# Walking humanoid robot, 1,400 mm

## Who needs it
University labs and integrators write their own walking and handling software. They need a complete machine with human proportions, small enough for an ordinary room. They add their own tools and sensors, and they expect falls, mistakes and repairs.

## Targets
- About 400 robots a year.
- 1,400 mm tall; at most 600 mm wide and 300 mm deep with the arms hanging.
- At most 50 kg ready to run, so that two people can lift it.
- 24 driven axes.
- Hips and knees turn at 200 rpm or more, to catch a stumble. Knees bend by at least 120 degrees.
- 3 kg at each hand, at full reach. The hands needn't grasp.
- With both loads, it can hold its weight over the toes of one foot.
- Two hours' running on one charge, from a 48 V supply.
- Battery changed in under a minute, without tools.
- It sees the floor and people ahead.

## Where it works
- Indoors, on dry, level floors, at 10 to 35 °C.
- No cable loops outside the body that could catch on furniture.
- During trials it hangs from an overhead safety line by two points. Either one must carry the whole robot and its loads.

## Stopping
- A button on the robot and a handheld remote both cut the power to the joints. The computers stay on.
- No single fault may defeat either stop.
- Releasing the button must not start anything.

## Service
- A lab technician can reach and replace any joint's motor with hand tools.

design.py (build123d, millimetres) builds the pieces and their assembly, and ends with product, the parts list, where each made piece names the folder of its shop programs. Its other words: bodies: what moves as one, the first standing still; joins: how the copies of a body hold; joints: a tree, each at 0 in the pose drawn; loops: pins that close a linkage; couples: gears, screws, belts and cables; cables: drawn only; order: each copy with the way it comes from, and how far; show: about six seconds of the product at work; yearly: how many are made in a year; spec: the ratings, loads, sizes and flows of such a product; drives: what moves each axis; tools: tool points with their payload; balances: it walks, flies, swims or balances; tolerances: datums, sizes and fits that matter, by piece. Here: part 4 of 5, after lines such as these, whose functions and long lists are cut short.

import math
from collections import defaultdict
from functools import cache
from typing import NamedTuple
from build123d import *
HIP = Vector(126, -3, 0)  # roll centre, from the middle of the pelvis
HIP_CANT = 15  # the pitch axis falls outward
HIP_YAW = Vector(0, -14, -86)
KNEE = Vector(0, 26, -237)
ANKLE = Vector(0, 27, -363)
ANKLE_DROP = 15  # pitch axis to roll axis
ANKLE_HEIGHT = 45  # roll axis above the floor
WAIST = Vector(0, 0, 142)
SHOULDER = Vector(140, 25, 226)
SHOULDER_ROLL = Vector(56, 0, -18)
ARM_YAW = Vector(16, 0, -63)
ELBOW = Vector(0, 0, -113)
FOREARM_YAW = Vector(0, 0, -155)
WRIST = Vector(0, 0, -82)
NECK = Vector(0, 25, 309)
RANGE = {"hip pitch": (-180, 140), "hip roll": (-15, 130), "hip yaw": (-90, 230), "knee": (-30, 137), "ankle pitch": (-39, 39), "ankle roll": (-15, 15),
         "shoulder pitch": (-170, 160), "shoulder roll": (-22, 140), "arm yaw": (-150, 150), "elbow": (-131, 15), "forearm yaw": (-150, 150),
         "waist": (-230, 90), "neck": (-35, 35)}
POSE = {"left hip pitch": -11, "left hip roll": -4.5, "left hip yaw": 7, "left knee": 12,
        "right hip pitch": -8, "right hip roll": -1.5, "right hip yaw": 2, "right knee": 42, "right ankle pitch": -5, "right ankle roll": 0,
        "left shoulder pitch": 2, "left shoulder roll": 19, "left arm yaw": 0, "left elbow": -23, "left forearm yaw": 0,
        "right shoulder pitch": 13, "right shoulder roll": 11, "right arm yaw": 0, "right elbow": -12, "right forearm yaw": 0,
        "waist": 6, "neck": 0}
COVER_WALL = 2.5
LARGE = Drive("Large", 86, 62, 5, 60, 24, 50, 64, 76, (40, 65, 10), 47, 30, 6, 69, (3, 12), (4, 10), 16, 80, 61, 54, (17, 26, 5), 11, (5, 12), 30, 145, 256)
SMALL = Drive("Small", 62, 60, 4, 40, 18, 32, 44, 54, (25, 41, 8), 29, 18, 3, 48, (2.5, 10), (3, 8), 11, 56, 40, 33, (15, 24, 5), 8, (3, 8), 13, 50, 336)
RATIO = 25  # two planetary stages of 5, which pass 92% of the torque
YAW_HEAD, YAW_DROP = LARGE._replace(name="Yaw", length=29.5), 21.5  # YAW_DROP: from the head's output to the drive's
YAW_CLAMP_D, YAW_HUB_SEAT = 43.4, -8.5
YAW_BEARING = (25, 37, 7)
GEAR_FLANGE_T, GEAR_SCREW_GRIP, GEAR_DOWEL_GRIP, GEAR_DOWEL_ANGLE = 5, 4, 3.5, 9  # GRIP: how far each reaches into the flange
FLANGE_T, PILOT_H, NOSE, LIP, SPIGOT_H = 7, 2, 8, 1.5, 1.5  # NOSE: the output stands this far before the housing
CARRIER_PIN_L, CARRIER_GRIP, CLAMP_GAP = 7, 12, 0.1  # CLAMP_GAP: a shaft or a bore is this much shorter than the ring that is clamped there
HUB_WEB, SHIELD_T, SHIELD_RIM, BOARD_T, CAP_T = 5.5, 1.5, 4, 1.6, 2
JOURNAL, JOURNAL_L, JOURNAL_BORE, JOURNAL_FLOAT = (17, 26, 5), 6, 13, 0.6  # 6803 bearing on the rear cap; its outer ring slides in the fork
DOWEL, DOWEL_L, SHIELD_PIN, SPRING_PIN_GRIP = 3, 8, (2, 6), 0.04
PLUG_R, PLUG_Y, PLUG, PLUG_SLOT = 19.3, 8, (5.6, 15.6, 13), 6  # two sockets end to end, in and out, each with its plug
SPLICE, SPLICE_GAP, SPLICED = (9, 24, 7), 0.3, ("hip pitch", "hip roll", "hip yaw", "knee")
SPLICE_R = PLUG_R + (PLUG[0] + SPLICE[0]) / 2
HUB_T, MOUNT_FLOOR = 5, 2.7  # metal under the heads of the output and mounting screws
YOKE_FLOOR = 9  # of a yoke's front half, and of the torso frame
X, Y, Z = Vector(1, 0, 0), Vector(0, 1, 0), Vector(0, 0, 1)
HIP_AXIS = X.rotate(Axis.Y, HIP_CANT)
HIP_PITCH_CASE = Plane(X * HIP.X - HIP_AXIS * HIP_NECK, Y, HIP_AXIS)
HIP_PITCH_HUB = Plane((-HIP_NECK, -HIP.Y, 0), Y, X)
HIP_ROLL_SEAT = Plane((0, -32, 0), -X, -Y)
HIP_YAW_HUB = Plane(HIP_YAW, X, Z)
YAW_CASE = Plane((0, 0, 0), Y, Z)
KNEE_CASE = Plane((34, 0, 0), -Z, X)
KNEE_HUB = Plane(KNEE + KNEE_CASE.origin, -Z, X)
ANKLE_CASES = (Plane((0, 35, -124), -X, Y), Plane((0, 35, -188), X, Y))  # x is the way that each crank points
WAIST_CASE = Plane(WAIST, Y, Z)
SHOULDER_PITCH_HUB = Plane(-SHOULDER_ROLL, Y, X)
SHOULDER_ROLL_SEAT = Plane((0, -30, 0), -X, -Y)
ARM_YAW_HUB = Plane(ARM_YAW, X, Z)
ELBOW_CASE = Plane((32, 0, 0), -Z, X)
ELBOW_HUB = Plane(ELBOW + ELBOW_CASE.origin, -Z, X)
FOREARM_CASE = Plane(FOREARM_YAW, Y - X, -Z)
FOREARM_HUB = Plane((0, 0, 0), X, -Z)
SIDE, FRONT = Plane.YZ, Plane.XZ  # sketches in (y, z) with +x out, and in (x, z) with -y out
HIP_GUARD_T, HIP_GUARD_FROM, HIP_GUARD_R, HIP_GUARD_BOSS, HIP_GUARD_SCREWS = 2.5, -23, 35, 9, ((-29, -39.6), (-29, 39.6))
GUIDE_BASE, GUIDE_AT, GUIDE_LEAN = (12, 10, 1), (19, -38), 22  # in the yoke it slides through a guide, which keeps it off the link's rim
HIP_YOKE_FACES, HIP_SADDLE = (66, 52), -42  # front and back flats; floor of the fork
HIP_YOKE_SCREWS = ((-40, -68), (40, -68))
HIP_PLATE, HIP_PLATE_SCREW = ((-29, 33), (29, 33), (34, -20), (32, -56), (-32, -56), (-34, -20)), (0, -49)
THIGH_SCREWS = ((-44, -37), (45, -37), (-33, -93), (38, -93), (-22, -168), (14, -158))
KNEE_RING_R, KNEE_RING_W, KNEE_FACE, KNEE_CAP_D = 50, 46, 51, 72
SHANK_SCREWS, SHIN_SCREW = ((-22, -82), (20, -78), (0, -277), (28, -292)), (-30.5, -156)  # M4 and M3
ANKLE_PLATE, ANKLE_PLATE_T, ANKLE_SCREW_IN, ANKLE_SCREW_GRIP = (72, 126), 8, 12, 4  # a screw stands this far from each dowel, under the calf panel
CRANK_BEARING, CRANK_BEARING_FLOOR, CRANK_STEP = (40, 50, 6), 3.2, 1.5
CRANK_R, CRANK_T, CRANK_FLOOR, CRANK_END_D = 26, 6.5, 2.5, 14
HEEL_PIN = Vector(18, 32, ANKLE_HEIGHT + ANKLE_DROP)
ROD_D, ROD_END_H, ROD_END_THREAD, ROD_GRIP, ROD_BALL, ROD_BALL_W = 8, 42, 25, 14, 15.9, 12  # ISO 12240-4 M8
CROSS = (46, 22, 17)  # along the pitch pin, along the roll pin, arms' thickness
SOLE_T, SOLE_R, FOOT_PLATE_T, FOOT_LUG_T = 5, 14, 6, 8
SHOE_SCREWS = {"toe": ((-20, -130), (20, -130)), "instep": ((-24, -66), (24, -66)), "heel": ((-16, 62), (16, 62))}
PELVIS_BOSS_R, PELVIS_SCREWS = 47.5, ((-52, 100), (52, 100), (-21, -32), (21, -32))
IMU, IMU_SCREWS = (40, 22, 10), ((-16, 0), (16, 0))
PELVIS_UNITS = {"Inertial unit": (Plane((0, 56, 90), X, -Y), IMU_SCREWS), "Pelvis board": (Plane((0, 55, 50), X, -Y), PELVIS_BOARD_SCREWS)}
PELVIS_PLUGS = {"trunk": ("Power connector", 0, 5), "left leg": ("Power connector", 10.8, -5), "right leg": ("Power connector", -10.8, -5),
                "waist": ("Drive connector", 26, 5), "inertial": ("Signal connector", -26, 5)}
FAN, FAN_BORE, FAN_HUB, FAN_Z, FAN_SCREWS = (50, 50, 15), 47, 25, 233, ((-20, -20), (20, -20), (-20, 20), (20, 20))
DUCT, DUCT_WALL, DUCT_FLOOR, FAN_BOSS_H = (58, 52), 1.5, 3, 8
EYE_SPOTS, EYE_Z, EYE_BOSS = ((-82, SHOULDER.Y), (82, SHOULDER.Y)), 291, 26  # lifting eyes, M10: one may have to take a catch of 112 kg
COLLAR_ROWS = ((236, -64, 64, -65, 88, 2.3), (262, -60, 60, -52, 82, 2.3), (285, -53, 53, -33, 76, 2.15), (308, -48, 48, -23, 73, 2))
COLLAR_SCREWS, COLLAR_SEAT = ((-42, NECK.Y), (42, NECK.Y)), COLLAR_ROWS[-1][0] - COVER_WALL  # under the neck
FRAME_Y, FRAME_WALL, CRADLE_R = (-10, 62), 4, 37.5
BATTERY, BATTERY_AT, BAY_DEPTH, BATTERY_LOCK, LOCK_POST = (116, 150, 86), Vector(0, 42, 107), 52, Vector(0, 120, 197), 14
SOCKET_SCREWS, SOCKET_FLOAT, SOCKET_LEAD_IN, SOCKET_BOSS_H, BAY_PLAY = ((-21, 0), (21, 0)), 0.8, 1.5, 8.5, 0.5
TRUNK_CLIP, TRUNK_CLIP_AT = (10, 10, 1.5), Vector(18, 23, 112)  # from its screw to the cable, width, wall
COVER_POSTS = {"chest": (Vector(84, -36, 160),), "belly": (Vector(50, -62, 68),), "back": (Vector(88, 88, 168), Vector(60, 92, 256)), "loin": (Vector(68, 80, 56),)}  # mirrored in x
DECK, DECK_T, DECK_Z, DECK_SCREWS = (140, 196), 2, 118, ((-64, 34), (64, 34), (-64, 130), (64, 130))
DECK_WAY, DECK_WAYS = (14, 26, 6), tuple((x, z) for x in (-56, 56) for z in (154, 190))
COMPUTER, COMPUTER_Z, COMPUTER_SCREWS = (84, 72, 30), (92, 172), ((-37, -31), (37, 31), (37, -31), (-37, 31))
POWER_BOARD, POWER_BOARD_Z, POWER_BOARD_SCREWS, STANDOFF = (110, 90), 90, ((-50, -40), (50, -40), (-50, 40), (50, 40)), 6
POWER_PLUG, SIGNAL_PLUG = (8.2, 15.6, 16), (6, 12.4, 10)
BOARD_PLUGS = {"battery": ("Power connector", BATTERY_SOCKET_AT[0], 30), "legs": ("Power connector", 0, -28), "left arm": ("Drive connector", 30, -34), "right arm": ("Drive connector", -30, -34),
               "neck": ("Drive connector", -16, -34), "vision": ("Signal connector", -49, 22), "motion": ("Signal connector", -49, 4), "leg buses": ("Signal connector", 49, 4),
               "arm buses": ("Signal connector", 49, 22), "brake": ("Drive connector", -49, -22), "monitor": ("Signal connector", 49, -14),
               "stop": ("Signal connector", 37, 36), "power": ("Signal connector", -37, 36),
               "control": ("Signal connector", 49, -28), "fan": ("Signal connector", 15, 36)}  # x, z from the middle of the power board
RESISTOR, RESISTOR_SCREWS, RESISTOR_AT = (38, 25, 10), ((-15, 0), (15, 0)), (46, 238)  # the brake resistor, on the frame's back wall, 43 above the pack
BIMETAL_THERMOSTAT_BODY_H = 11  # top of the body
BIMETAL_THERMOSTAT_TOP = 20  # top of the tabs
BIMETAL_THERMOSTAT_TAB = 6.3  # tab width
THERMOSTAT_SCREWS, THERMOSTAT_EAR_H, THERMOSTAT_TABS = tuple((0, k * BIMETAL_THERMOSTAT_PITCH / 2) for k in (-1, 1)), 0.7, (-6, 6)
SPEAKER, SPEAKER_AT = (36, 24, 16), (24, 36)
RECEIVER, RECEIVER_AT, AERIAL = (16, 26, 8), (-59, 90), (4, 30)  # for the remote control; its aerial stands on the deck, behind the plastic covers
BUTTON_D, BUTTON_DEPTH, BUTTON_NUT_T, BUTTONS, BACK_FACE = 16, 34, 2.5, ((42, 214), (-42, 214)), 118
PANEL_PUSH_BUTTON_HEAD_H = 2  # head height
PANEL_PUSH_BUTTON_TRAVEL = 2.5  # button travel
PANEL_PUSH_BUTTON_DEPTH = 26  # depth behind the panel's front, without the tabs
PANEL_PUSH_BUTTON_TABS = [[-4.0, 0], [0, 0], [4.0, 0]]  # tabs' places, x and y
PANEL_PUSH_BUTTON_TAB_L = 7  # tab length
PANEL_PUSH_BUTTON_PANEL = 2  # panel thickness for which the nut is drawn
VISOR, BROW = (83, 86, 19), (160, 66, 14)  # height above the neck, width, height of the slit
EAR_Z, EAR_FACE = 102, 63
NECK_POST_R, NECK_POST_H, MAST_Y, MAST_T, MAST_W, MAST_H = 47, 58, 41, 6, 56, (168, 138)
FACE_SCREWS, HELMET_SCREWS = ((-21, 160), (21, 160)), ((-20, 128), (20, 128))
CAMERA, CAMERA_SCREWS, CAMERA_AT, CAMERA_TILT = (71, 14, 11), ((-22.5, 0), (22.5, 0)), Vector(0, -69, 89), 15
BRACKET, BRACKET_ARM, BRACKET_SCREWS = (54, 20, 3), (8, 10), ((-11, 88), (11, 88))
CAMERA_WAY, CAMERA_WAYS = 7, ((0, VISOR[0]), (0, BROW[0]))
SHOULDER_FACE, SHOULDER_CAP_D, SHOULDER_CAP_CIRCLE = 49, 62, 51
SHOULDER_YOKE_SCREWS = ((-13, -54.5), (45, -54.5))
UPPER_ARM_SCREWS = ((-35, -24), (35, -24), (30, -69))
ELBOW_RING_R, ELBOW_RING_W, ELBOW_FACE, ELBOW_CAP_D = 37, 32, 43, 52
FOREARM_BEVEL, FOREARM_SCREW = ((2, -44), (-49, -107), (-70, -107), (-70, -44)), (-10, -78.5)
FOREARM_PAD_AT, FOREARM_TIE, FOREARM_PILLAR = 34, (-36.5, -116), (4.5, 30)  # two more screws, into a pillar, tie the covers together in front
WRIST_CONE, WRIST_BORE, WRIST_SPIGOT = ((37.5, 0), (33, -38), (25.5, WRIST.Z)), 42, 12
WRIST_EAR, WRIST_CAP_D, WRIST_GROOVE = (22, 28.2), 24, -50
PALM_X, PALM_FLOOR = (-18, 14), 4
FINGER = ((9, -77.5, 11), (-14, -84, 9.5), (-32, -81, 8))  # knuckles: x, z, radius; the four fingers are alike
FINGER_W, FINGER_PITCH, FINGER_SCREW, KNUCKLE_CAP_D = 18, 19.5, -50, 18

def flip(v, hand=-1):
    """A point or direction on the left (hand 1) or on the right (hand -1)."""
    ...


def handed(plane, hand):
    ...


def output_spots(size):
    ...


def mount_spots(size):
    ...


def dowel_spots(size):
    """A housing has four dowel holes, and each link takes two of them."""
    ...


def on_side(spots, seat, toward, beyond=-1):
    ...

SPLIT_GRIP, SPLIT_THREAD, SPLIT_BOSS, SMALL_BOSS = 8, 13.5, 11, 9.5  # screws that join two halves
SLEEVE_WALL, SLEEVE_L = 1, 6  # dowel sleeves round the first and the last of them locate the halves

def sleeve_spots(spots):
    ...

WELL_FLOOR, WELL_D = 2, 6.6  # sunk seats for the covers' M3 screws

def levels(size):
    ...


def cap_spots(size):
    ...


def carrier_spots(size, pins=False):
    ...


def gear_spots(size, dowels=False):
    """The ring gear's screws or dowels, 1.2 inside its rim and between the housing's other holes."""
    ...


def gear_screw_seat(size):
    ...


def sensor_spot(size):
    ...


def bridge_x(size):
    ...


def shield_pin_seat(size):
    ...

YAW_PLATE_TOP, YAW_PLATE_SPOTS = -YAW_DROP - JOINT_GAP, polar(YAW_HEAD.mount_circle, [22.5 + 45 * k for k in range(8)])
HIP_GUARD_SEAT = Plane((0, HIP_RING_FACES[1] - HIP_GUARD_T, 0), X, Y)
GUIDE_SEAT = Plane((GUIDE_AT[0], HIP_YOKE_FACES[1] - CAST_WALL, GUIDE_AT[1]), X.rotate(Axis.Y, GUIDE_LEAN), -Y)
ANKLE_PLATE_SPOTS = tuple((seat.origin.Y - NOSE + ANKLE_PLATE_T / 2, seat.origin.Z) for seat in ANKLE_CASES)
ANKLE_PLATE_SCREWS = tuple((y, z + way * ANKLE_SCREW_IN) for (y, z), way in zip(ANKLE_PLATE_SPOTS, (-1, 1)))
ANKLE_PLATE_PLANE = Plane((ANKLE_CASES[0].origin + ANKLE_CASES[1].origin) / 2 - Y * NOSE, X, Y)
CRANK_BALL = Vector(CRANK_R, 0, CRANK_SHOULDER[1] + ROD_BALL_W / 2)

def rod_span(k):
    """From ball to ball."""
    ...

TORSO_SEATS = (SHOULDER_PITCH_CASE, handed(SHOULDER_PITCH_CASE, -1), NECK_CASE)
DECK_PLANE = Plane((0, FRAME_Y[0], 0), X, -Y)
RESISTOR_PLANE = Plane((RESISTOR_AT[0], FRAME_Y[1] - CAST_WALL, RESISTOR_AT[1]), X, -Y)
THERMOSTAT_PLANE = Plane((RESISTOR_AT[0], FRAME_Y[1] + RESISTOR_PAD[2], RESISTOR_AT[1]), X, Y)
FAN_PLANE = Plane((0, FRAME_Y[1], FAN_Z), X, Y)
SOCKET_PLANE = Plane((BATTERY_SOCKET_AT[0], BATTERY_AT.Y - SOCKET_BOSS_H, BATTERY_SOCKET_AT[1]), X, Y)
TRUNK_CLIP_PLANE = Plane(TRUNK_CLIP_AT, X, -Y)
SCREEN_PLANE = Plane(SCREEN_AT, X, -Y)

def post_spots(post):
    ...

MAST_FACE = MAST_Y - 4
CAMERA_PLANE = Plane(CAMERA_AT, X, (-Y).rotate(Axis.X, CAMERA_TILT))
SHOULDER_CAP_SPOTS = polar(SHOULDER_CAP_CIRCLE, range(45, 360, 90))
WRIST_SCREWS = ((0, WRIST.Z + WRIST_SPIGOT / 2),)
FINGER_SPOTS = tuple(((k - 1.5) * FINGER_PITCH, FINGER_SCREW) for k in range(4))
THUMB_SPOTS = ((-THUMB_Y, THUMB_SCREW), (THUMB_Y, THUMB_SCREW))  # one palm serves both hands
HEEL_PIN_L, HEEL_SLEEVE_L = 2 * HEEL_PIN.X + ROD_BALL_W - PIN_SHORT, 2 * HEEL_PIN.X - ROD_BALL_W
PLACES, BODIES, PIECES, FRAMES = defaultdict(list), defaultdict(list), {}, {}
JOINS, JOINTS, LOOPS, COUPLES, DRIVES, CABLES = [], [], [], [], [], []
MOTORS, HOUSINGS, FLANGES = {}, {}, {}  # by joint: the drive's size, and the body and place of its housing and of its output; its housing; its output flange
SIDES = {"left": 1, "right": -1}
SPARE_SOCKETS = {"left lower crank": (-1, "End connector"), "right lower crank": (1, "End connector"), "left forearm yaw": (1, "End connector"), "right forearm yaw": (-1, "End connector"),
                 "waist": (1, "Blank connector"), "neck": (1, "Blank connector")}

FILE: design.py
# joint, the body that it moves, its place in the body before, its axis on the left side
LEG = (("hip pitch", "hip", HIP, HIP_AXIS), ("hip roll", "hip yoke", Vector(), -Y), ("hip yaw", "thigh", HIP_YAW, Z), ("knee", "shank", KNEE, X),
       ("ankle pitch", "cross", ANKLE, X), ("ankle roll", "foot", -Z * ANKLE_DROP, -Y))
ARM = (("shoulder pitch", "shoulder", SHOULDER + SHOULDER_ROLL, X), ("shoulder roll", "shoulder yoke", Vector(), -Y), ("arm yaw", "upper arm", ARM_YAW, Z),
       ("elbow", "forearm", ELBOW, X), ("forearm yaw", "hand", FOREARM_YAW, Z))
PIVOT = {"hip pitch": X * HIP.X, "shoulder pitch": SHOULDER}  # these two links are drawn round their roll axis


def point(place, v):
    return (place * Pos(Vector(v))).position


def way(place, v):
    return point(place, v) - place.position


def listed(v):
    return [round(c, 5) for c in v]


def stand():
    FRAMES["pelvis"] = Location()
    chain = [("waist", "waist", "pelvis", "torso", WAIST, WAIST, Z), ("neck", "neck", "torso", "head", NECK, NECK, Z)]
    for side, hand in SIDES.items():
        for parent, limb in (("pelvis", LEG), ("torso", ARM)):
            for kind, body, at, axis in limb:
                chain.append((f"{side} {kind}", kind, parent, parent := f"{side} {body}", flip(at, hand), flip(PIVOT.get(kind, at), hand), flip(axis, hand) * hand))
    for name, kind, parent, body, at, pivot, axis in chain:
        if name == "left ankle pitch":
            up = way(FRAMES[parent].inverse(), Z)
            POSE[name], POSE["left ankle roll"] = math.degrees(math.atan2(-up.Y, up.Z)), -math.degrees(math.asin(up.X))
        FRAMES[body] = FRAMES[parent] * Location(pivot, axis, POSE[name]) * Pos(at - pivot)
    lift = Pos(0, 0, ANKLE_HEIGHT - FRAMES["left foot"].position.Z)
    FRAMES.update({body: lift * frame for body, frame in FRAMES.items()})
    for name, kind, parent, body, at, pivot, axis in chain:
        hinge(name, parent, body, FRAMES[parent] * Plane(pivot, z_dir=axis).location, range=[round(end - POSE[name], 1) for end in RANGE[kind]])


def hinge(name, on, moves, place, **more):
    JOINTS.append({"name": name, "type": "hinge", "on": on, "moves": moves, "at": listed(place.position), "axis": listed(way(place, Z)), **more})


def fit(piece, body, place=None, **joins):
    """Places one copy; joins name the copies that it is glued, pressed or soldered to."""
    PLACES[piece].append(FRAMES[body] if place is None else place)
    copy = f"{piece}-{len(PLACES[piece])}"
    BODIES[body].append(copy)
    JOINS.extend([copy, other, how] for how, other in joins.items())
    return copy


def put(copies, place, direction, travel):
    return [{"put": copies if isinstance(copies, list) else [copies], "from": listed(way(place, direction)), "travel": travel}]


def put_group(name, steps, place, direction, travel):
    return [{"group": name, "steps": steps}] + put("@" + name, place, direction, travel)


def screws(piece, body, place, level, spots, direction=1, travel=25):
    """Screws whose heads bear at that level of the place, and come from that side."""
    return put([fit(piece, body, place * Pos(u, v, level) * Rot(0 if direction > 0 else 180, 0, 0)) for u, v in spots], place, Z * direction, travel)


def sleeves(d, body, place, spots, tapped_half, direction, travel):
    """The dowel sleeves in the joint face at place."""
    return put([fit(f"Dowel sleeve M{d}", body, place * Pos(u, v, -SLEEVE_L / 2), press=tapped_half) for u, v in sleeve_spots(spots)], place, Z * direction, travel)


def case_dowels(size, body, case, housing, spots):
    d, length = size.dowel
    return put([fit(f"Dowel {d}x{length}", body, case * Pos(u, v, -NOSE - length / 2), press=housing) for u, v in spots], case, Z, 25)


def seat(body, plane, hand=1):
    return FRAMES[body] * handed(plane, hand).location


def build_drive(joint, size, body, case, turns, hub, drives=None, floating=False, **ratings):
    """One drive, built on the bench: its housing lies at case on body, and its output at hub on the body that it turns. floating: another bearing locates its output."""
    n, at, rotor = size.name, levels(size), f"{joint} rotor"
    MOTORS[joint] = size, body, case, turns, hub
    housing, flange = fit(f"{n} housing", body, case), fit(f"{n} output flange", turns, hub)
    level = Pos(0, 0, at.gear)
    if floating:
        output = (put(fit("Yaw sleeve", body, case * level), case, -Z, 55) + put(flange, case, Z, 22) + put(fit("Yaw spacer", turns, hub * level * Pos(0, 0, YAW_BEARING[2])), case, -Z, 55)
                  + put([fit("Bearing 6805 outer ring", body, case * level), fit("Bearing 6805 inner ring", turns, hub * level, glue=flange)], case, -Z, 55))
    else:
        output = (put([fit(f"{n} crossed roller outer ring", body, case * level, glue=housing), fit(f"{n} crossed roller inner ring", turns, hub * level, glue=flange)], case, -Z, 55)
                  + put(flange, case, Z, 22))
    rotor_hub, shield = fit(f"{n} rotor hub", rotor, case), fit(f"{n} end shield", body, case, glue=housing)
    gears = [fit(f"{n} ring gear", body, case), fit(f"{n} planet carrier", turns, hub, glue=flange), fit(f"{n} sun gear", rotor, case, press=rotor_hub)]
    tube = fit(f"{n} wire tube", turns, hub, glue=flange)
    stator, magnets = fit(f"{n} stator", body, case, glue=housing), fit(f"{n} magnet rotor", rotor, case, glue=rotor_hub)
    spindle = put(rotor_hub, case, -Z, 20) + put(gears[2], case, Z, 10) + put(magnets, case, -Z, 20)
    for k in (1, 2):
        place, bearing = case * Pos(0, 0, at.balls - k * size.ball[2]), "6803" if size is LARGE else "6802"
        spindle += put([fit(f"Bearing {bearing} outer ring", rotor, place, press=rotor_hub), fit(f"Bearing {bearing} inner ring", body, place, glue=shield)], case, -Z, 14)
    spindle += put(fit(f"{n} rotor encoder ring", rotor, case, glue=rotor_hub), case, -Z, 5)
    board, cap = fit(f"{n} driver board", body, case * Pos(0, 0, at.board) * Rot(180, 0, 0), solder=stator), fit(f"{n} rear cap", body, case)
    sockets = {1: "Drive connector", -1: "Drive connector"}
    if joint in SPARE_SOCKETS:
        end, plug = SPARE_SOCKETS[joint]
        sockets[end] = plug
    plugs = [fit(plug, body, case * Plane((PLUG_R, end * PLUG_Y, at.cap), -X * end, -Z).location, solder=board) for end, plug in sockets.items()]
    driver = put(board, case, -Z, 12) + put(fit("Rotor sensor", body, case * Pos(*sensor_spot(size), at.board), solder=board), case, Z, 8) + put(plugs, case, -Z, 8)
    bush = "Trunk grip bush" if joint == "waist" else "Wide cable bush 13" if size is LARGE else "Cable bush 13"
    lid = (put(cap, case, -Z, 10) + put(fit("Heat pad", body, case * Pos(bridge_x(size), 0, CAP_T - size.length), glue=cap), case, Z, 8)
           + put(fit(bush, body, case * Pos(0, 0, -size.length - JOURNAL_L), glue=cap), case, -Z, 12))
    steps = (put(housing, case, -Z, 10) + output + put(gears[:2], case, -Z, 52)
             + screws(f"Cap screw M{size.screw - 1}x16", turns, hub, at.gear + CARRIER_GRIP, carrier_spots(size))
             + put([fit("Dowel {}x{}".format(*size.gear_dowel), body, case * Pos(u, v, at.gear - GEAR_DOWEL_GRIP), press=housing) for u, v in gear_spots(size, dowels=True)], case, Z, 28)
             + screws("Cap screw M{}x{}".format(*size.gear_screw), body, case, gear_screw_seat(size), gear_spots(size), 1, 28)
             + put(tube, case, -Z, 64) + put(stator, case, -Z, 32) + put_group(rotor, spindle, case, -Z, 36) + put(shield, case, -Z, 25)
             + put(fit("Spring pin 2x6", body, case * shield_pin_seat(size).location * Pos(0, 0, -SHIELD_PIN[1] - 0.1), press=housing), case, X, 10)
             + put(fit(f"{n} output encoder ring", turns, hub, glue=tube), case, -Z, 12) + put_group(f"{joint} driver", driver, case, -Z, 14)
             + put_group(f"{joint} lid", lid, case, -Z, 16) + screws("Button screw M2.5x10", body, case, 1 - size.length, cap_spots(size), -1, 18)
             + put(fit("Dowel 3x8", turns, hub * Pos(size.output_circle / 2, 0, -DOWEL_L / 2), press=flange), case, Z, 8))
    if joint.endswith(SPLICED):
        hood = fit("Leg splice", body, case * Plane((SPLICE_R, 0, -size.length - SPLICE_GAP), X, -Z).location)
        JOINS.extend([hood, plug, "solder"] for plug in plugs)
        steps += put(hood, case, X, 10)
    HOUSINGS[joint], FLANGES[joint] = housing, flange
    hinge(rotor, body, rotor, case)
    axis = next(j for j in JOINTS if j["name"] == joint)
    sense = round(way(case, Z).dot(Vector(axis["axis"]))) * (1 if axis["on"] == body else -1)
    COUPLES.append({"follows": rotor, "drive": joint, "ratio": RATIO * sense, "between": [gears[2], gears[1]], "unit": True})
    DRIVES.append({"joint": drives or joint, "by": [stator, magnets], "rated": size.rated, "peak": size.peak, "speed": size.rpm * 6, "brake": False, **ratings})
    return [{"group": f"{joint} drive", "steps": steps}]


def last(piece):
    return f"{piece}-{len(PLACES[piece])}"


def put_drive(joint, travel=75):
    return put(f"@{joint} drive", MOTORS[joint][2], -Z, travel)


def mount_screws(joint, spots=None, dowels=None):
    size, body, case, _, _ = MOTORS[joint]
    return (case_dowels(size, body, case, HOUSINGS[joint], dowels or dowel_spots(size)[::2])
            + screws(f"Cap screw M{size.screw}x10", body, case, MOUNT_FLOOR - NOSE, spots or mount_spots(size)))


def output_screws(joint, travel=30, out=None, floor=HUB_T, wired=False):
    """out: the way by which the screws are brought into a ring. wired: a cable leaves by the pilot, through a flared bush."""
    size, _, _, turns, hub = MOTORS[joint]
    step = screws(f"Cap screw M{size.screw}x{floor + FLANGE_T}", turns, hub, floor, output_spots(size), 1, travel)
    if wired:
        step[0]["put"].append(fit(f"{size.name} {'tall' if floor == YOKE_FLOOR else 'flared'} bush", turns, hub, glue=FLANGES[joint]))
    return [{"put": step[0]["put"], "path": [listed(way(hub, Z * 12.5)), listed(out)]}] if out else step


def build_yaw_head(joint, body, case, turns, hub):
    """The hip yaw drive, with the bearing that carries the leg's bending before it."""
    drop, level = Pos(0, 0, -YAW_DROP), Pos(0, 0, levels(YAW_HEAD).gear)
    steps = build_drive(joint, SMALL, body, case * drop, turns, hub * drop, floating=True) + put_drive(joint, 10)
    dowels, bolts = mount_screws(joint)
    steps += [dowels, *put(fit("Yaw plate", body, case), case, Z, 15), bolts, *put(fit("Yaw clamp", turns, hub * drop), case, Z, 10)]
    housing, shaft = fit("Yaw housing", body, case), fit("Yaw hub", turns, hub)
    rings = [fit("Large crossed roller outer ring", body, case * level, glue=housing), fit("Large crossed roller inner ring", turns, hub * level, glue=shaft)]
    bearing = (put(housing, case, Z, 10) + put(rings, case, -Z, 15) + put(shaft, case, Z, 20)
               + put(fit("Dowel 3x8", turns, hub * Pos(YAW_HEAD.output_circle / 2, 0, -DOWEL_L / 2), press=shaft), case, Z, 8)
               + put(fit("Long cable bush 13", turns, hub * Pos(0, 0, YOKE_FLOOR) * Rot(180, 0, 0), glue=shaft), case, Z, 24))
    return (steps + put_group(f"{joint} bearing", bearing, case, Z, 15) + screws("Cap screw M4x12", body, case, YAW_PLATE_TOP - HUB_T, YAW_PLATE_SPOTS, -1, 80)
            + screws("Cap screw M4x20", turns, hub, YAW_HUB_SEAT, output_spots(SMALL), 1, 40))


def journal_bearing(joint, cap):
    size, body, case, turns, _ = MOTORS[joint]
    place = case * Pos(0, 0, -size.length - JOURNAL_L)
    return put([fit("Bearing 6803 outer ring", turns, place), fit("Bearing 6803 inner ring", body, place, press=cap)], case, -Z, 10)


def build_pelvis():
    frame = FRAMES["pelvis"]
    steps = put(fit("Pelvis back", "pelvis"), frame, Y, 10)
    for (unit, (plane, spots)), screw, grip in zip(PELVIS_UNITS.items(), ("Cap screw M3x16", "Button screw M3x6"), (IMU[2], BOARD_T)):
        place = seat("pelvis", plane)
        steps += put(fit(unit, "pelvis", place), place, Z, 70) + screws(screw, "pelvis", place, grip, spots, 1, 70)
    steps += put([fit(plug, "pelvis", place * Pos(x, z, BOARD_T), solder=last("Pelvis board")) for plug, x, z in PELVIS_PLUGS.values()], place, Z, 70)
    steps += build_drive("waist", LARGE, "pelvis", seat("pelvis", WAIST_CASE), "torso", FRAMES["torso"]) + put("@waist drive", frame, -Y, 55)
    for side, hand in SIDES.items():
        case = seat("pelvis", HIP_PITCH_CASE, hand)
        steps += build_drive(f"{side} hip pitch", LARGE, "pelvis", case, f"{side} hip", hip_link_place(side) * HIP_PITCH_HUB.location) + put(f"@{side} hip pitch drive", frame, -Y, 95)
    front = fit("Pelvis front", "pelvis")
    steps += sleeves(4, "pelvis", frame * FRONT.location, PELVIS_SCREWS, front, 1, 55) + put(front, frame, -Y, 55)
    steps += screws("Cap screw M4x20", "pelvis", frame * FRONT.location, -SPLIT_GRIP, PELVIS_SCREWS, -1, 85)
    return steps + mount_screws("waist") + mount_screws("left hip pitch") + mount_screws("right hip pitch")


def hip_link_place(side):
    return FRAMES[f"{side} hip"] * Rot(0, 90 - SIDES[side] * (90 - HIP_CANT), 0)


def build_ankle(side):
    """Foot, cross, rods, cranks and the two drives on their plate."""
    hand, shank, cross, foot = SIDES[side], f"{side} shank", f"{side} cross", f"{side} foot"
    floor, frame = FRAMES[foot] * Pos(0, 0, -ANKLE_HEIGHT), FRAMES[cross]
    plate, block = fit("Foot plate", foot, floor), fit("Ankle cross", cross)
    bushed = put(block, frame, Z, 10)
    for at, out in ((X * CROSS[0] / 2, X), (-X * CROSS[0] / 2, -X), (Y * CROSS[1] / 2 - Z * ANKLE_DROP, Y), (-Y * CROSS[1] / 2 - Z * ANKLE_DROP, -Y)):
        bushed += put(fit("Ankle bush", cross, frame * Plane(at, z_dir=out).location, press=block), frame, out, 10)
    across = floor * Plane(flip(HEEL_PIN, 0), z_dir=X).location
    heel_sleeve, heel_pin = fit("Heel sleeve", foot, across * Pos(0, 0, -HEEL_SLEEVE_L / 2), press=plate), fit("Heel pin", foot, across * Pos(0, 0, -HEEL_PIN_L / 2))
    shoe = (put(plate, floor, Z, 10) + put(heel_sleeve, floor, X, 65) + put(heel_pin, floor, X, 75) + put_group(cross, bushed, floor, Z, 45)
            + put(fit("Ankle roll pin", foot, floor * Plane((0, -20, ANKLE_HEIGHT), z_dir=Y).location, press=plate), floor, Y, 100)
            + put(fit("Instep", foot, floor), floor, Z, 80) + put(fit("Toe cap", foot, floor), floor, Z, 110)
            + screws("Tapping screw 2.9x13", foot, floor, SOLE_T + 3, SHOE_SCREWS["instep"] + SHOE_SCREWS["toe"], -1))
    carrier = fit("Ankle plate", shank, FRAMES[shank] * ANKLE_PLATE_PLANE.location)
    steps, rods = put(carrier, FRAMES[shank], Y, 10), []
    for out in (X, -X):
        dowels = [FRAMES[shank] * Plane(out * (ANKLE_PLATE[0] - LARGE.dowel[1]) / 2 + Vector(0, *spot), z_dir=out).location for spot in ANKLE_PLATE_SPOTS]
        steps += put([fit("Dowel 5x12", shank, place, press=carrier) for place in dowels], FRAMES[shank], out, 8)
    for k, level in enumerate(("upper", "lower")):
        crank, rod, case, out = f"{side} {level} crank", f"{side} {level} rod", seat(shank, ANKLE_CASES[k], hand), flip(ANKLE_CASES[k].x_dir, hand)
        heel = floor * Plane(flip(HEEL_PIN, out.X), z_dir=out).location
        pin, low, high = Pos(CRANK_BALL), 80 * out.X, -80 * out.X
        for _ in range(40):  # the crank turns until the rod reaches the heel
            angle = (low + high) / 2
            low, high = (angle, high) if ((case * Rot(0, 0, angle) * pin).position - heel.position).length < rod_span(k) else (low, angle)
        place = case * Rot(0, 0, angle)
        hinge(crank, shank, crank, case)
        axes = (f"{side} ankle pitch", f"{side} ankle roll")  # both motors share each axis, through their levers
        lever = (HEEL_PIN.Y, HEEL_PIN.X)[k] / CRANK_R
        ratings = {"rated": round(2 * SMALL.rated * lever * 0.9), "peak": round(2 * SMALL.peak * lever * 0.9), "speed": round(SMALL.rpm * 6 / lever), "with": axes[1 - k]}
        steps += build_drive(crank, SMALL, shank, case * Rot(0, 0, -90 * hand), crank, place * Rot(0, 0, 180), axes[k], **ratings)
        level_of_seat = Pos(0, 0, CRANK_BEARING_FLOOR - NOSE)
        rings = [fit("Bearing 6708 outer ring", shank, case * level_of_seat, glue=carrier), fit("Bearing 6708 inner ring", crank, place * level_of_seat, glue=FLANGES[crank])]
        steps += put_drive(crank, 20) + screws("Sunk screw M4x10", shank, case, CRANK_BEARING_FLOOR - NOSE - 0.2, mount_spots(SMALL)) + put(rings, case, Z, 12)
        steps += put(fit("Crank", crank, place), place, Z, 10) + screws("Cap screw M4x10", crank, place, CRANK_FLOOR, output_spots(SMALL))
        top = place * pin
        along = (top.position - heel.position).normalized()
        shaft = Plane(heel.position + along * (ROD_END_H - ROD_GRIP), z_dir=along).location
        link = put(fit(f"{level.title()} push rod", rod, shaft), shaft, X, 10)
        for end, body, up in ((top, crank, along), (heel, foot, -along)):
            eye = Plane(end.position, way(end, Z).cross(up), up).location
            head = put([fit("Rod end eye", rod, eye), fit("Rod end ball", body, end)], eye, Z, 12) + put(fit("Lock nut M8", rod, eye * Pos(0, 0, ROD_GRIP - ROD_END_H)), eye, -Z, 20)
            link += put_group(f"{rod} end at {body}", head, eye, Z, 16)
        shoe += put_group(rod, link, heel, Z, 45) + screws("Button screw M5x6", foot, heel, ROD_BALL_W / 2, [(0, 0)], 1, 35)
        rods += screws("Button screw M5x6", crank, top, ROD_BALL_W / 2, [(0, 0)])
        JOINTS.append({"name": rod, "type": "ball", "on": crank, "moves": rod, "at": listed(top.position), "axis": listed(along)})
        LOOPS.append({"between": [rod, foot], "type": "ball", "at": listed(heel.position), "axis": listed(way(heel, Z))})
    return steps + put_group(foot, shoe, FRAMES[shank], Y, 30) + rods, plate


def build_fork(side, joint, upper, cap, rear_cap, yaw, yoke, yaw_hub, spots, d, face):
    """Closes the two halves of a thigh or upper arm on the drive below and round the yaw drive."""
    hand, body = SIDES[side], f"{side} {upper}"
    frame, centre = FRAMES[body], point(FRAMES[body].inverse(), FRAMES[MOTORS[joint][1]].position)
    outer, inner = fit(f"{side.title()} {upper} outer", body), fit(f"{side.title()} {upper} inner", body)
    steps = journal_bearing(joint, rear_cap) + put(outer, frame, X * hand, 70) + output_screws(joint, 35)
    case, above = seat(body, YAW_CASE), YAW_HEAD if upper == "thigh" else SMALL
    if above is YAW_HEAD:
        steps += put_group(f"{yaw} head", build_yaw_head(yaw, body, case, yoke, yaw_hub), frame, -X * hand, 100)
    else:
        steps += build_drive(yaw, SMALL, body, case, yoke, yaw_hub) + put(f"@{yaw} drive", frame, -X * hand, 90)
    steps += sleeves(d, body, frame * SIDE.location, spots, outer, -hand, 55)
    steps += put(inner, frame, -X * hand, 70) + screws(f"Cap screw M{d}x20", body, frame * SIDE.location, -hand * SPLIT_GRIP, spots, -hand, 75)
    steps += case_dowels(above, body, case, last("Yaw housing") if above is YAW_HEAD else HOUSINGS[yaw], dowel_spots(above)[1::2])
    steps += screws(f"Cap screw M{above.screw}x10", body, case, MOUNT_FLOOR - NOSE, mount_spots(above), 1, 28)
    for out, half in ((X * hand, outer), (-X * hand, inner)):
        steps += put(fit(cap, body, frame * Plane(centre + out * face, z_dir=out).location, glue=half), frame, out, 10)
    return steps


def build_leg(side):
    hand, name, shank, foot, yoke, hip = SIDES[side], side.title(), f"{side} shank", f"{side} foot", f"{side} hip yoke", f"{side} hip"
    frame, floor, knee, roll = FRAMES[shank], FRAMES[foot] * Pos(0, 0, -ANKLE_HEIGHT), f"{side} knee", f"{side} hip roll"
    halves = {hand: fit(f"{name} shank outer", shank), -hand: fit(f"{name} shank inner", shank)}
    leg = put(halves[hand], frame, X * hand, 10) + build_drive(knee, LARGE, shank, seat(shank, KNEE_CASE, hand), f"{side} thigh", seat(f"{side} thigh", KNEE_HUB, hand))
    ankle, foot_plate = build_ankle(side)
    leg += put_drive(knee) + mount_screws(knee) + put_group(f"{side} ankle", ankle, frame, -X * hand, 110)
    leg += sleeves(4, shank, frame * SIDE.location, SHANK_SCREWS, halves[hand], -hand, 55) + put(halves[-hand], frame, -X * hand, 70)
    leg += screws("Cap screw M4x20", shank, frame * SIDE.location, -hand * SPLIT_GRIP, SHANK_SCREWS, -hand, 65)
    leg += screws("Cap screw M3x20", shank, frame * SIDE.location, -hand * SPLIT_GRIP, [SHIN_SCREW], -hand, 65)
    for out in halves:
        leg += screws("Cap screw M5x12", shank, frame * SIDE.location, out * (ANKLE_PLATE[0] / 2 + ANKLE_SCREW_GRIP), ANKLE_PLATE_SCREWS, out)
    leg += put(fit("Ankle pitch pin", shank, frame * Plane(ANKLE - X * 35, z_dir=X).location, press=halves[hand]), frame, -X * hand, 90)
    for out, half in halves.items():
        leg += put(fit(f"Calf panel {'left' if out > 0 else 'right'}", shank, glue=half), frame, X * out, 25)
    leg += put(fit("Heel cap", foot, floor), floor, Y, 85) + screws("Tapping screw 2.9x13", foot, floor, SOLE_T + 3, SHOE_SCREWS["heel"], -1)
    leg += put(fit("Sole", foot, floor, glue=foot_plate), floor, -Z, 10)
    leg += build_fork(side, knee, "thigh", "Large cap", last("Large rear cap"), f"{side} hip yaw", yoke, seat(yoke, HIP_YAW_HUB), THIGH_SCREWS, 4, KNEE_FACE)
    frame, link = FRAMES[yoke], hip_link_place(side)
    leg += put(fit("Hip yoke front", yoke), frame, Z, 10) + screws("Cap screw M5x16", yoke, seat(yoke, HIP_YAW_HUB), YOKE_FLOOR, output_spots(YAW_HEAD), 1, 140)
    back = fit("Hip yoke back", yoke)
    steps = put(fit("Hip link", hip, link), link, X, 12) + output_screws(f"{side} hip pitch", out=way(link, Y * 70), wired=True)
    steps += build_drive(roll, LARGE, hip, link * HIP_ROLL_SEAT.location, yoke, seat(yoke, HIP_ROLL_SEAT)) + put_drive(roll) + mount_screws(roll)
    guard = link * HIP_GUARD_SEAT.location
    steps += put(fit("Hip cable guard", hip, guard), guard, Z, 10) + screws("Sunk screw M3x8", hip, guard, HIP_GUARD_T, HIP_GUARD_SCREWS)
    steps += journal_bearing(roll, last("Large rear cap")) + put_group(f"{side} leg", leg, frame, -Y, 90) + output_screws(roll, 50)
    steps += sleeves(5, yoke, frame * FRONT.offset(-HIP_YAW.Y).location, HIP_YOKE_SCREWS, last("Hip yoke front"), -1, 65)
    cheek = put(back, frame, Y, 10) + put(fit("Cable guide", yoke, seat(yoke, GUIDE_SEAT, hand), glue=back), frame, -Y, 70)
    steps += put_group(f"{yoke} back", cheek, frame, Y, 80) + screws("Cap screw M5x20", yoke, frame * FRONT.location, -HIP_YAW.Y - SPLIT_GRIP, HIP_YOKE_SCREWS, -1, 80)
    steps += put(fit("Small cap", yoke, frame * Plane(Y * HIP_YOKE_FACES[1], z_dir=Y).location, glue=back), frame, Y, 10) + put(fit("Hip plate", yoke), frame, -Y, 10)
    return steps + screws("Button screw M3x8", yoke, frame * FRONT.location, HIP_YOKE_FACES[0] + COVER_WALL, [HIP_PLATE_SCREW])


def build_hand(side):
    body, hand = f"{side} hand", SIDES[side]
    frame = FRAMES[body] * Pos(WRIST) * Rot(0, 0, 90 - 90 * hand)
    palm, thumb = fit("Palm", body, frame), THUMB_SPOTS[hand < 0]
    fingers = [fit("Finger", body, frame * Pos(0, y, 0)) for y, _ in FINGER_SPOTS]
    fist = put(palm, frame, X, 10) + put(fingers, frame, -Z, 30) + put(fit("Thumb", body, frame * Pos(0, thumb[0], 0)), frame, -Y * hand, 40)
    fist += screws("Button screw M3x10", body, frame * SIDE.location, PALM_X[0] + PALM_FLOOR, (*FINGER_SPOTS, thumb), 1, 40)
    fist += put(fit("Hand back", body, frame * SIDE.offset(PALM_X[1]).location, glue=palm), frame, X, 15)
    wrist = fit("Wrist", body)
    steps = put(wrist, FRAMES[body], -Z, 10) + output_screws(f"{side} forearm yaw", 95) + put_group(f"{side} fist", fist, frame, -Z, 20)
    for out in (1, -1):
        for plane in (SIDE, FRONT):
            steps += screws("Button screw M3x8", body, FRAMES[body] * plane.location, out * (WRIST_CONE[-1][0] - 2), WRIST_SCREWS, out)
    for out in (1, -1):
        knuckle = Plane((FINGER[0][0], out * (FINGER_SPOTS[-1][0] + FINGER_W / 2), FINGER[0][1]), z_dir=Y * out)
        steps += put([fit("Wrist cap", body, frame * Plane(Y * out * WRIST_EAR[1], z_dir=Y * out).location, glue=wrist),
                      fit("Knuckle cap", body, frame * knuckle.location, glue=fingers[-(out > 0)])], frame, Y * out, 20)
    return steps

def build_arm(side):
    hand, name, forearm, yoke, shoulder = SIDES[side], side.title(), f"{side} forearm", f"{side} shoulder yoke", f"{side} shoulder"
    frame, elbow, twist, roll = FRAMES[forearm], f"{side} elbow", f"{side} forearm yaw", f"{side} shoulder roll"
    arm = put(fit(f"{name} elbow link", forearm), frame, X, 10)
    arm += build_drive(twist, SMALL, forearm, seat(forearm, FOREARM_CASE, hand), f"{side} hand", seat(f"{side} hand", FOREARM_HUB)) + put(f"@{twist} drive", frame, -X * hand, 60)
    wall = handed(FOREARM_CASE, hand), X * hand
    arm += mount_screws(twist, on_side(mount_spots(SMALL), *wall), on_side(dowel_spots(SMALL), *wall))
    arm += build_drive(elbow, SMALL, forearm, seat(forearm, ELBOW_CASE, hand), f"{side} upper arm", seat(f"{side} upper arm", ELBOW_HUB, hand)) + put_drive(elbow) + mount_screws(elbow)
    for out in (1, -1):
        arm += put(fit(f"Forearm cover {'left' if out > 0 else 'right'}", forearm), frame, X * out, 45)
        if out > 0:
            arm += put(fit("Forearm pillar", forearm, frame * SIDE.location * Pos(*FOREARM_TIE, -FOREARM_PILLAR[1] / 2)), frame, -X, 55)
        arm += screws("Button screw M3x8", forearm, frame * SIDE.location, out * (FOREARM_PILLAR[1] / 2 + WELL_FLOOR), [FOREARM_TIE], out, 35)
        arm += screws("Button screw M3x8", forearm, frame * SIDE.location, out * (ELBOW_RING_W / 2 + WELL_FLOOR), [FOREARM_SCREW], out, 35)
    arm += build_hand(side)
    arm += build_fork(side, elbow, "upper arm", "Small cap", last("Small rear cap"), f"{side} arm yaw", yoke, seat(yoke, ARM_YAW_HUB, hand), UPPER_ARM_SCREWS, 3, ELBOW_FACE)
    frame = FRAMES[yoke]
    arm += put(fit(f"{name} shoulder yoke front", yoke), frame, Z, 10) + output_screws(f"{side} arm yaw", 115, floor=YOKE_FLOOR, wired=True)
    back = fit(f"{name} shoulder yoke back", yoke)
    steps = put(fit(f"{name} shoulder link", shoulder), FRAMES[shoulder], X * hand, 12) + output_screws(f"{side} shoulder pitch", out=way(FRAMES[shoulder], Y * 55), wired=True)
    steps += build_drive(roll, SMALL, shoulder, seat(shoulder, SHOULDER_ROLL_SEAT, hand), yoke, seat(yoke, SHOULDER_ROLL_SEAT, hand)) + put_drive(roll) + mount_screws(roll)
    steps += journal_bearing(roll, last("Small rear cap")) + put_group(f"{side} arm", arm, frame, -Y, 70) + output_screws(roll)
    spots = [(x * hand, z) for x, z in SHOULDER_YOKE_SCREWS]
    steps += sleeves(4, yoke, frame * FRONT.location, spots, last(f"{name} shoulder yoke front"), -1, 50)
    steps += put(back, frame, Y, 60) + screws("Cap screw M4x20", yoke, frame * FRONT.location, -SPLIT_GRIP, spots, -1, 65)
    for out in (-Y, Y):
        place = frame * Plane(out * SHOULDER_FACE, X, out).location
        steps += put(fit("Shoulder cap", yoke, place), place, Z, 10) + screws("Button screw M3x8", yoke, place, COVER_WALL, SHOULDER_CAP_SPOTS)
    return steps


def build_torso():
    frame, deck = FRAMES["torso"], seat("torso", DECK_PLANE)
    casting, plate = fit("Torso frame", "torso"), fit("Deck", "torso", deck)
    steps = put(casting, frame, Z, 10) + [{"put": output_screws("waist", floor=YOKE_FLOOR, wired=True)[0]["put"], "path": [listed(way(frame, Z * 18)), listed(way(frame, -Y * 70))]}]
    socket, wall, pad, outlet, post = (seat("torso", plane) for plane in (SOCKET_PLANE, RESISTOR_PLANE, THERMOSTAT_PLANE, FAN_PLANE, TRUNK_CLIP_PLANE))
    steps += put(fit("Brake resistor", "torso", wall), wall, Z, 80) + screws("Cap screw M4x16", "torso", wall, RESISTOR[2], RESISTOR_SCREWS, 1, 80)
    hubs = {"left shoulder pitch": ("left shoulder", seat("left shoulder", SHOULDER_PITCH_HUB)), "right shoulder pitch": ("right shoulder", seat("right shoulder", SHOULDER_PITCH_HUB, -1)),
            "neck": ("head", FRAMES["head"])}
    for (joint, hub), plane in zip(hubs.items(), TORSO_SEATS):
        steps += build_drive(joint, SMALL, "torso", seat("torso", plane), *hub)
        steps += [{"put": [f"@{joint} drive"], "path": [listed(way(frame, plane.z_dir * -13.3)), listed(way(frame, -Y * 90))]}] + mount_screws(joint)
    steps += put(fit("Battery socket", "torso", socket), frame, -Y, 80) + screws("Socket screw", "torso", socket, 0, SOCKET_SCREWS, -1, 70)
    steps += put([fit(f"Thermostat {part}", "torso", pad * Rot(0, 0, 90)) for part in ("body", "cap", "bracket", "tabs")], pad, Z, 60)
    steps += screws("Button screw M3x6", "torso", pad, THERMOSTAT_EAR_H, THERMOSTAT_SCREWS, 1, 60)
    steps += put(fit("Fan", "torso", outlet), outlet, Z, 60) + put(fit("Fan duct", "torso"), outlet, Z, 50) + screws("Cap screw M4x25", "torso", outlet, FAN[2] + DUCT_FLOOR, FAN_SCREWS, 1, 70)
    steps += put(fit("Trunk clip", "torso", post), post, Z, 60) + screws("Button screw M3x8", "torso", post, TRUNK_CLIP[2], [(0, 0)], 1, 60)
    rack = put(plate, deck, Z, 10) + put([fit("Deck grommet", "torso", deck * Pos(x, z), snap=plate) for x, z in DECK_WAYS], deck, Z, 8)
    spots = [(x, POWER_BOARD_Z + z) for x, z in POWER_BOARD_SCREWS]
    rack += put([fit("Board standoff", "torso", deck * Pos(x, z, DECK_T) * Rot(180, 0, 0), press=plate) for x, z in spots], deck, Z, 15)
    for piece, level in zip(("Motion computer", "Vision computer"), COMPUTER_Z):
        rack += put(fit(piece, "torso", deck * Pos(0, level, DECK_T)), deck, Z, 10) + screws("Button screw M3x6", "torso", deck * Pos(0, level, 0), 0, COMPUTER_SCREWS, -1)
    pillars = post_spots(COVER_POSTS["belly"][0])
    rack += put([fit("Belly pillar", "torso", deck * Pos(x, z, DECK_T)) for x, z in pillars], deck, Z, 40) + screws("Button screw M3x8", "torso", deck, 0, pillars, -1)
    rack += put([fit("Speaker", "torso", deck * Pos(hand * SPEAKER_AT[0], SPEAKER_AT[1], DECK_T), glue=plate) for hand in (1, -1)], deck, Z, 55)
    rack += put(fit("Radio receiver", "torso", deck * Pos(*RECEIVER_AT, DECK_T), glue=plate), deck, Z, 55)
    place = deck * Pos(0, POWER_BOARD_Z, -STANDOFF) * Rot(0, 180, 0)
    board = fit("Power board", "torso", place)
    rack += put(board, deck, -Z, 10) + screws("Button screw M3x6", "torso", deck, -STANDOFF - BOARD_T, spots, -1)
    rack += put([fit(plug, "torso", place * Pos(-x, z, BOARD_T), solder=board) for plug, x, z in BOARD_PLUGS.values()], deck, -Z, 10)
    steps += put_group("electronics", rack, deck, Z, 60) + screws("Button screw M3x8", "torso", deck, DECK_T, DECK_SCREWS)
    steps += put(fit("Collar", "torso"), frame, Z, 90) + screws("Sunk screw M3x8", "torso", frame, COLLAR_ROWS[-1][0], COLLAR_SCREWS)
    chest, back, screen = fit("Chest", "torso"), fit("Back", "torso"), seat("torso", SCREEN_PLANE)
    bezel, belly = fit("Bezel", "torso", screen, glue=chest), fit("Belly", "torso")
    front = put(chest, frame, -Y, 10) + put(bezel, frame, -Y, 15) + put(fit("Screen", "torso", screen, glue=bezel), frame, Y, 120)
    rear = put(back, frame, Y, 10)
    stop, power = (frame * Plane((x, BACK_FACE, z), X, Y).location for x, z in BUTTONS)
    rear += put(fit("Stop button", "torso", stop), stop, Z, 40) + put(fit("Stop button nut", "torso", stop * Pos(0, 0, -COVER_WALL - BUTTON_NUT_T)), stop, -Z, 100)
    rear += put([fit("Power button body", "torso", power), fit("Power button", "power button", power)], power, Z, 40)
    JOINTS.append({"name": "power button", "type": "slide", "on": "torso", "moves": "power button", "at": listed(point(power, Z * PANEL_PUSH_BUTTON_HEAD_H)),
                   "axis": listed(way(power, -Z)), "range": [0, PANEL_PUSH_BUTTON_TRAVEL]})
    rear += put(fit("Power button nut", "torso", power * Pos(0, 0, PANEL_PUSH_BUTTON_PANEL - COVER_WALL)), power, -Z, 100)
    steps += put(belly, frame, -Y, 110) + put(fit("Loin", "torso"), frame, Y, 110) + put_group("chest", front, frame, -Y, 120) + put_group("back", rear, frame, Y, 110)
    for name, posts in COVER_POSTS.items():
        out = 1 if name in ("chest", "belly") else -1
        for post in posts:
            steps += screws("Button screw M3x8", "torso", frame * FRONT.location, out * WELL_FLOOR - post.Y, post_spots(post), out, 60)
    steps += put([fit("Chest plate", "torso", glue=belly), fit("Belly trim", "torso", glue=belly)], frame, -Y, 30)
    return steps + screws("Lifting eye", "torso", frame, EYE_Z, EYE_SPOTS)


def build_head():
    frame = FRAMES["head"]
    mast, face, helmet = frame * FRONT.location, fit("Face shell", "head"), fit("Helmet", "head")
    steps = put(fit("Neck post", "head"), frame, Z, 10) + output_screws("neck", 180, wired=True)
    steps += put([fit("Cable bush 7", "head", mast * Pos(*spot, MAST_FACE - MAST_T), glue=last("Neck post")) for spot in CAMERA_WAYS], mast, Z, 10)
    lens = seat("head", CAMERA_PLANE)
    camera = put(fit("Camera bracket", "head"), lens, Z, 10) + put(fit("Depth camera", "head", lens), lens, Z, 10) + screws("Button screw M3x8", "head", lens, -BRACKET[2], CAMERA_SCREWS, -1, 45)
    steps += put_group("camera", camera, mast, Z, 20) + screws("Tapping screw 2.9x13", "head", mast, MAST_FACE - MAST_T, BRACKET_SCREWS, -1, 95)
    steps += put(fit("Brow camera", "head", mast * Pos(0, BROW[0], MAST_FACE), glue=last("Neck post")), mast, Z, 30)
    steps += put(face, mast, Z, 80) + screws("Button screw M3x8", "head", mast, MAST_FACE + WELL_FLOOR, FACE_SCREWS, 1, 70)
    steps += put(helmet, mast, -Z, 70) + screws("Button screw M3x8", "head", mast, -MAST_FACE - WELL_FLOOR, HELMET_SCREWS, -1, 60)
    steps += put([fit("Visor", "head", glue=face), fit("Brow pane", "head", glue=face)], mast, Z, 40)
    for side, out in zip(SIDES, (X, -X)):
        steps += put(fit(f"Jaw guard {side}", "head", glue=face), frame, out, 50)
        steps += put(fit("Small cap", "head", frame * Plane(out * EAR_FACE + Z * EAR_Z, z_dir=out).location, glue=helmet), frame, out, 10)
    return steps


stand()
ORDER = build_pelvis() + build_leg("left") + build_leg("right") + build_torso() + build_arm("left") + build_arm("right") + build_head()
ORDER += put(fit("Battery", "torso"), FRAMES["torso"], Y, 95) + screws("Battery lock screw", "torso", FRAMES["torso"] * FRONT.location, -BATTERY_LOCK.Y - 3, [(0, BATTERY_LOCK.Z)], -1)


# ================================================================ cables
# Each cable runs from a socket of its own to the next. Its fine-stranded, thin-wall ETFE cores lie loose in a PTFE wrap, so that a hollow joint winds them round each other.
# It is threaded through the bores before it gets its plug or splice, and laid untwisted with each joint in the middle of its range. Nylon bushes keep it off both ends of every wire tube.
# The trunk is held by a clip in the torso and a grip bush under the waist drive, so that its plugs feel no twist; the 420 mm between them take the waist's 160 degrees each way.
TRUNK, LEG_BUS, ANKLE_BUS, ARM_BUS, LEAD = 7.5, 5, 4, 3, 2  # 2 x 6, 2 x 2.5, 2 x 1.5 and 2 x 0.75 mm2: cores of 3.5, 2.3, 1.8 and 1.4, with the CAN pairs in their gussets
WIRE = 1.4  # a single core of 0.25 mm2
BEND, FLEX_BEND = 3.05, 3.6  # radius, in diameters: where a cable lies still, and where it flexes at a knee or an elbow
PLUG_H = 4.5  # a cable's height above the rear cap
PLUG_SIDE, PLUG_END, PLUG_TOP = PLUG_R + PLUG[0] / 2, PLUG_Y + PLUG[1] / 2, PLUG[2] - levels(SMALL).cap - SMALL.length  # where cables leave a drive's plug
SPLICE_SIDE, SPLICE_END, SPLICE_H = SPLICE_R + SPLICE[0] / 2, SPLICE[1] / 2, 3.3  # and its splice
HIP_LOOP = ((SPLICE_R, SPLICE_END, SPLICE_H), (SPLICE_R, 31, SPLICE_H), (-2, 42, 7), (-20, 21, 16), (1, 1, 13))
THIGH_LOOP = ((SPLICE_R, SPLICE_END, SPLICE_H), (SPLICE_R, 29, SPLICE_H), (10, 30, 66), (0, 0, 66))
ARM_LOOP = ((PLUG_R, PLUG_END, PLUG_H), (PLUG_R, 26, PLUG_H), (2, 33, 9), (-10, 20, 13), (0, 0, 13))
# The cable across a knee is 238 long and that across an elbow 110, so that neither is drawn tight when the joint is stretched. As drawn, their slack lies round these points.
KNEE_SLACK = {"left": ((-39, 6, -111), (-32, -9, -162)), "right": ((-37, -18, -125), (-31, -5, -175))}
ELBOW_SLACK = {"left": ((-33, -3, -70), (-28, -24, -77)), "right": ((-30, -7, -76), (-28, -16, -80))}
SHOULDER_SLACK = ((0, 35, -31), (39, 34, -22), (37, 26, -48))  # in the yoke: raising the arm winds this much round the roll drive's journal
TRUNK_LOOP = ((8, 17.75, 218), (-38, 21.5, 218), (-38, 22, 135), (-8, 21, 78), (-8, 21, 50), (0, 0, 18))  # from its clip to the waist


def cable(d, *corners, bend=BEND):
    """A cable round corners (body, point), each bent to an arc."""
    points = [p for _, p in corners]
    runs = [(b - a).normalized() for a, b in zip(points, points[1:])]
    through = [(*corners[0], runs[0])]
    for (body, p), u, v in zip(corners[1:], runs, runs[1:]):
        half = math.radians(u.get_angle(v)) / 2
        leg, rise = bend * d * math.tan(half), bend * d * (1 / math.cos(half) - 1)
        arc = [(body, p - u * leg, u), (body, p + (v - u).normalized() * rise, (u + v).normalized()), (body, p + v * leg, v)]
        through += arc if half > 0.4 else arc[::2]
    CABLES.append({"d": d, "finish": "black rubber", "through": [[body, listed(p), listed(u)] for body, p, u in through + [(*corners[-1], runs[-1])]]})


def within(body, *points, hand=1):
    return [(body, point(FRAMES[body], flip(p, hand))) for p in points]


def behind(joint, *points, hand=1):
    """Points at a drive: toward its plug, across, and behind its rear cap."""
    size, body, case, _, _ = MOTORS[joint]
    return [(body, point(case, (x, hand * y, -size.length - h))) for x, y, h in points]


def pigtail(joint, hand, loop):
    """From a plug or splice, in a loop, to the mouth of the drive's own bore."""
    return behind(joint, *loop, hand=hand)


def from_board(plug, *points, pin=0):
    """From a plug of the power board, straight back and then up or down. pin: how far above the plug's middle."""
    kind, x, z = BOARD_PLUGS[plug]
    z += pin
    top = FRAME_Y[0] + STANDOFF + BOARD_T + {"Power connector": POWER_PLUG, "Drive connector": PLUG, "Signal connector": SIGNAL_PLUG}[kind][2]
    return within("torso", (x, top, POWER_BOARD_Z + z), (x, points[0][1], POWER_BOARD_Z + z), *points)


def wire_leg(side, hand):
    pitch, roll, yaw, knee = (f"{side} {joint}" for joint in ("hip pitch", "hip roll", "hip yaw", "knee"))
    guide = [GUIDE_SEAT.from_local_coords((0, along, GUIDE_BASE[2] + (LEG_BUS + 1) / 2)) for along in (24, -26)]
    cable(LEG_BUS, *within("pelvis", (10.8, 47, 37.2), (10.8, 47, 21.5), hand=hand), *behind(pitch, (SPLICE_SIDE, -9, 4), hand=hand))
    cable(LEG_BUS, *pigtail(pitch, hand, HIP_LOOP), *behind(roll, (44.5, -2, -28), (44.5, 21, -23), (45.5, 34, 5.5), (SPLICE_R, SPLICE_END, SPLICE_H), hand=hand))
    cable(LEG_BUS, *behind(roll, (SPLICE_R, -SPLICE_END, SPLICE_H), (21, -29, 4), hand=hand),
          *within(f"{side} hip yoke", (22, 40, 25), *guide, (0, HIP_YAW.Y, -60), hand=hand), *pigtail(yaw, -hand, THIGH_LOOP)[::-1])
    cable(LEG_BUS, *behind(yaw, (SPLICE_R, SPLICE_END, SPLICE_H), (SPLICE_R, 45, SPLICE_H), hand=hand), *within(f"{side} thigh", *KNEE_SLACK[side], hand=hand),
          *behind(knee, (-8, 25, 8), (SPLICE_R, 39, 5), (SPLICE_R, SPLICE_END, PLUG_H), hand=hand), bend=FLEX_BEND)
    cable(ANKLE_BUS, *behind(knee, (SPLICE_SIDE, -3, 5.2), (44, -9.5, 8.5), hand=hand),
          *within(f"{side} shank", (-8, -12.5, -44.5), (-6, -31, -80), (-13, -29, -112), (-13, -29, -140.5), hand=hand))
    cable(ANKLE_BUS, *within(f"{side} shank", (PLUG_END, -29.5, -142), (28.5, -31.3, -135), (39.3, -13.9, -146), (38.9, -12.6, -165.6), (27.7, -30.7, -175.1), (PLUG_END, -29.5, -170), hand=hand))


def wire_arm(side, hand):
    pitch, roll, yaw, elbow = (f"{side} {joint}" for joint in ("shoulder pitch", "shoulder roll", "arm yaw", "elbow"))
    cable(ARM_BUS, *from_board(f"{side} arm", (hand * 41, 31, 118), (hand * 49, 12, 172), (hand * 56, 5.7, 196)), *behind(pitch, (PLUG_R, -PLUG_Y, 24), (PLUG_R, -PLUG_Y, PLUG_TOP), hand=hand))
    cable(ARM_BUS, *pigtail(pitch, hand, ARM_LOOP), *behind(roll, (29, -17, -30), (31, -13, 7), (PLUG_SIDE, -5, PLUG_H), hand=hand))
    cable(ARM_BUS, *behind(roll, (PLUG_R, PLUG_END, PLUG_H), (PLUG_R, 25, 5), hand=hand),
          *within(f"{side} shoulder yoke", *SHOULDER_SLACK, (ARM_YAW.X, 0, -48), hand=hand), *pigtail(yaw, -hand, ARM_LOOP)[::-1])
    cable(ARM_BUS, *behind(yaw, (PLUG_R, PLUG_END, PLUG_H), (PLUG_R, 36, PLUG_H), hand=hand), *within(f"{side} upper arm", *ELBOW_SLACK[side], hand=hand),
          *behind(elbow, (-6, -32, 1), (PLUG_R, -25, PLUG_H), (PLUG_R, -PLUG_END, PLUG_H), hand=hand), bend=FLEX_BEND)
    cable(ARM_BUS, *behind(elbow, (PLUG_SIDE, 4, 5.5), (31.5, 7, 5.8), hand=hand), *within(f"{side} forearm", (-1, 12, -31), (-15.5, 11.5, -76), (-15.5, 11.5, -87.4), hand=hand))


def wire_body():
    cable(TRUNK, *within("torso", (24, 4.5, 127.8), (24, 4.5, 160), (24, 27.7, 160)))
    cable(TRUNK, *within("torso", (0, 9, 69.8), (0, 9, 77), (8, 17.75, 100), *TRUNK_LOOP), *within("pelvis", (0, 0, 55), (0, 37.4, 55)))
    cable(LEG_BUS, *within("pelvis", (26, 49, 62.8), (25, 47, 74), (9, 32, 78), (11, PLUG_SIDE, 75.5)))
    cable(LEAD, *within("pelvis", (-28, 48, 61.2), (-28, 48, 90), (-20, 48, 90)))
    cable(ARM_BUS, *from_board("neck", (-16, 28, 180), (-PLUG_Y, 5.7, 222), (-PLUG_Y, 5.7, 241.4)))
    (x, z), face = RESISTOR_AT, RESISTOR_PLANE.origin.Y - RESISTOR[2]
    cable(ARM_BUS, *from_board("brake", (-12, 35.5, 180), (x, 35.5, z), (x, face, z)))
    tip = THERMOSTAT_PLANE.origin.Y + (BIMETAL_THERMOSTAT_BODY_H + BIMETAL_THERMOSTAT_TOP) / 2
    for k, across in ((-1.5, 31), (-0.5, 33.5)):  # the fan's two wires, and then the thermostat's
        cable(WIRE, *from_board("fan", (15, 15.5 - 1.8 * k, 180), (across, 15.5 - 1.8 * k, 212), (across, 72 + 3 * k, 212), (FAN[0] / 2, 72 + 3 * k, 213), pin=2.5 * k))
    for k, tab in zip((0.5, 1.5), THERMOSTAT_TABS):
        level = 211 - 2 * k
        cable(WIRE, *from_board("fan", (15, 15.5 - 1.8 * k, 176), (33 + k, 15.5 - 1.8 * k, level), (46, 60, level), (55 + 2 * k, 78 + 2 * k, level), (56 + 3 * k, tip, z + tab),
                                (x + BIMETAL_THERMOSTAT_TAB / 2, tip, z + tab), pin=2.5 * k))
    cable(ARM_BUS, *from_board("vision", (-60, 18, 160), (-58, 18, 184), (-56, -15, 184), (-42, -15, 184)))
    for plug, hand, out in (("motion", -1, 4), ("arm buses", 1, 0), ("leg buses", 1, 4), ("monitor", 1, 8), ("control", 1, 12)):  # one loop outside the other
        cable(ARM_BUS, *from_board(plug, (hand * 54, 20 + out, 149 + out), (hand * 54, -15 - out, 149 + out), (hand * 54, -15 - out, 110), (hand * 42, -15 - out, 110)))
    for plug, (x, z), depth, pins in zip(("stop", "power"), BUTTONS, (BUTTON_DEPTH, PANEL_PUSH_BUTTON_DEPTH + PANEL_PUSH_BUTTON_TAB_L), ((-1.5, -0.5, 0.5, 1.5), (-1, 1))):
        for k in pins:  # out and back for each contact
            tab = x + k / pins[-1] * PANEL_PUSH_BUTTON_TABS[-1][0]
            cable(WIRE, *from_board(plug, (tab, 15 - 1.5 * k, z), (tab, BACK_FACE - depth, z), pin=2.5 * k))
    cable(ARM_BUS, *within("torso", (0, -15, 128), (0, -15, 136)))
    cable(ARM_BUS, *within("torso", *((x, -15, RECEIVER_AT[1]) for x in (RECEIVER_AT[0] + RECEIVER[0] / 2, -COMPUTER[0] / 2))))
    cable(ARM_BUS, *within("torso", (10, -73, 189), (10, -56, 189), (56, -50, 189), (56, -15, 189), (42, -15, 189)))
    for hand, z, start in ((1, VISOR[0], (CAMERA_AT, (0, -62, 91), (0, -46, VISOR[0]))), (-1, BROW[0], ((0, -MAST_FACE, BROW[0]),))):
        cable(ARM_BUS, *within("head", *start, (1.6, 0, z), hand=hand), *within("torso", (1.6, NECK.Y, 228), (24, -15, 226), (24, -15, 208), hand=hand))
        for x in (SPEAKER_AT[0] - 2, SPEAKER_AT[0] + 2):
            cable(LEAD, *within("torso", (x, -15, 48), (x, -15, 56), hand=hand))


wire_body()
for limbs in SIDES.items():
    wire_leg(*limbs)
    wire_arm(*limbs)

# ================================================================ the pieces
AL6061, AL7075, CAST, MOULDED = "aluminium 6061-T6", "aluminium 7075-T6", "aluminium A356", "PC-ABS"
DARK_ANODISED, SLATE, CHARCOAL = "black anodised aluminium", "#454b59 plastic", "#23262e plastic"
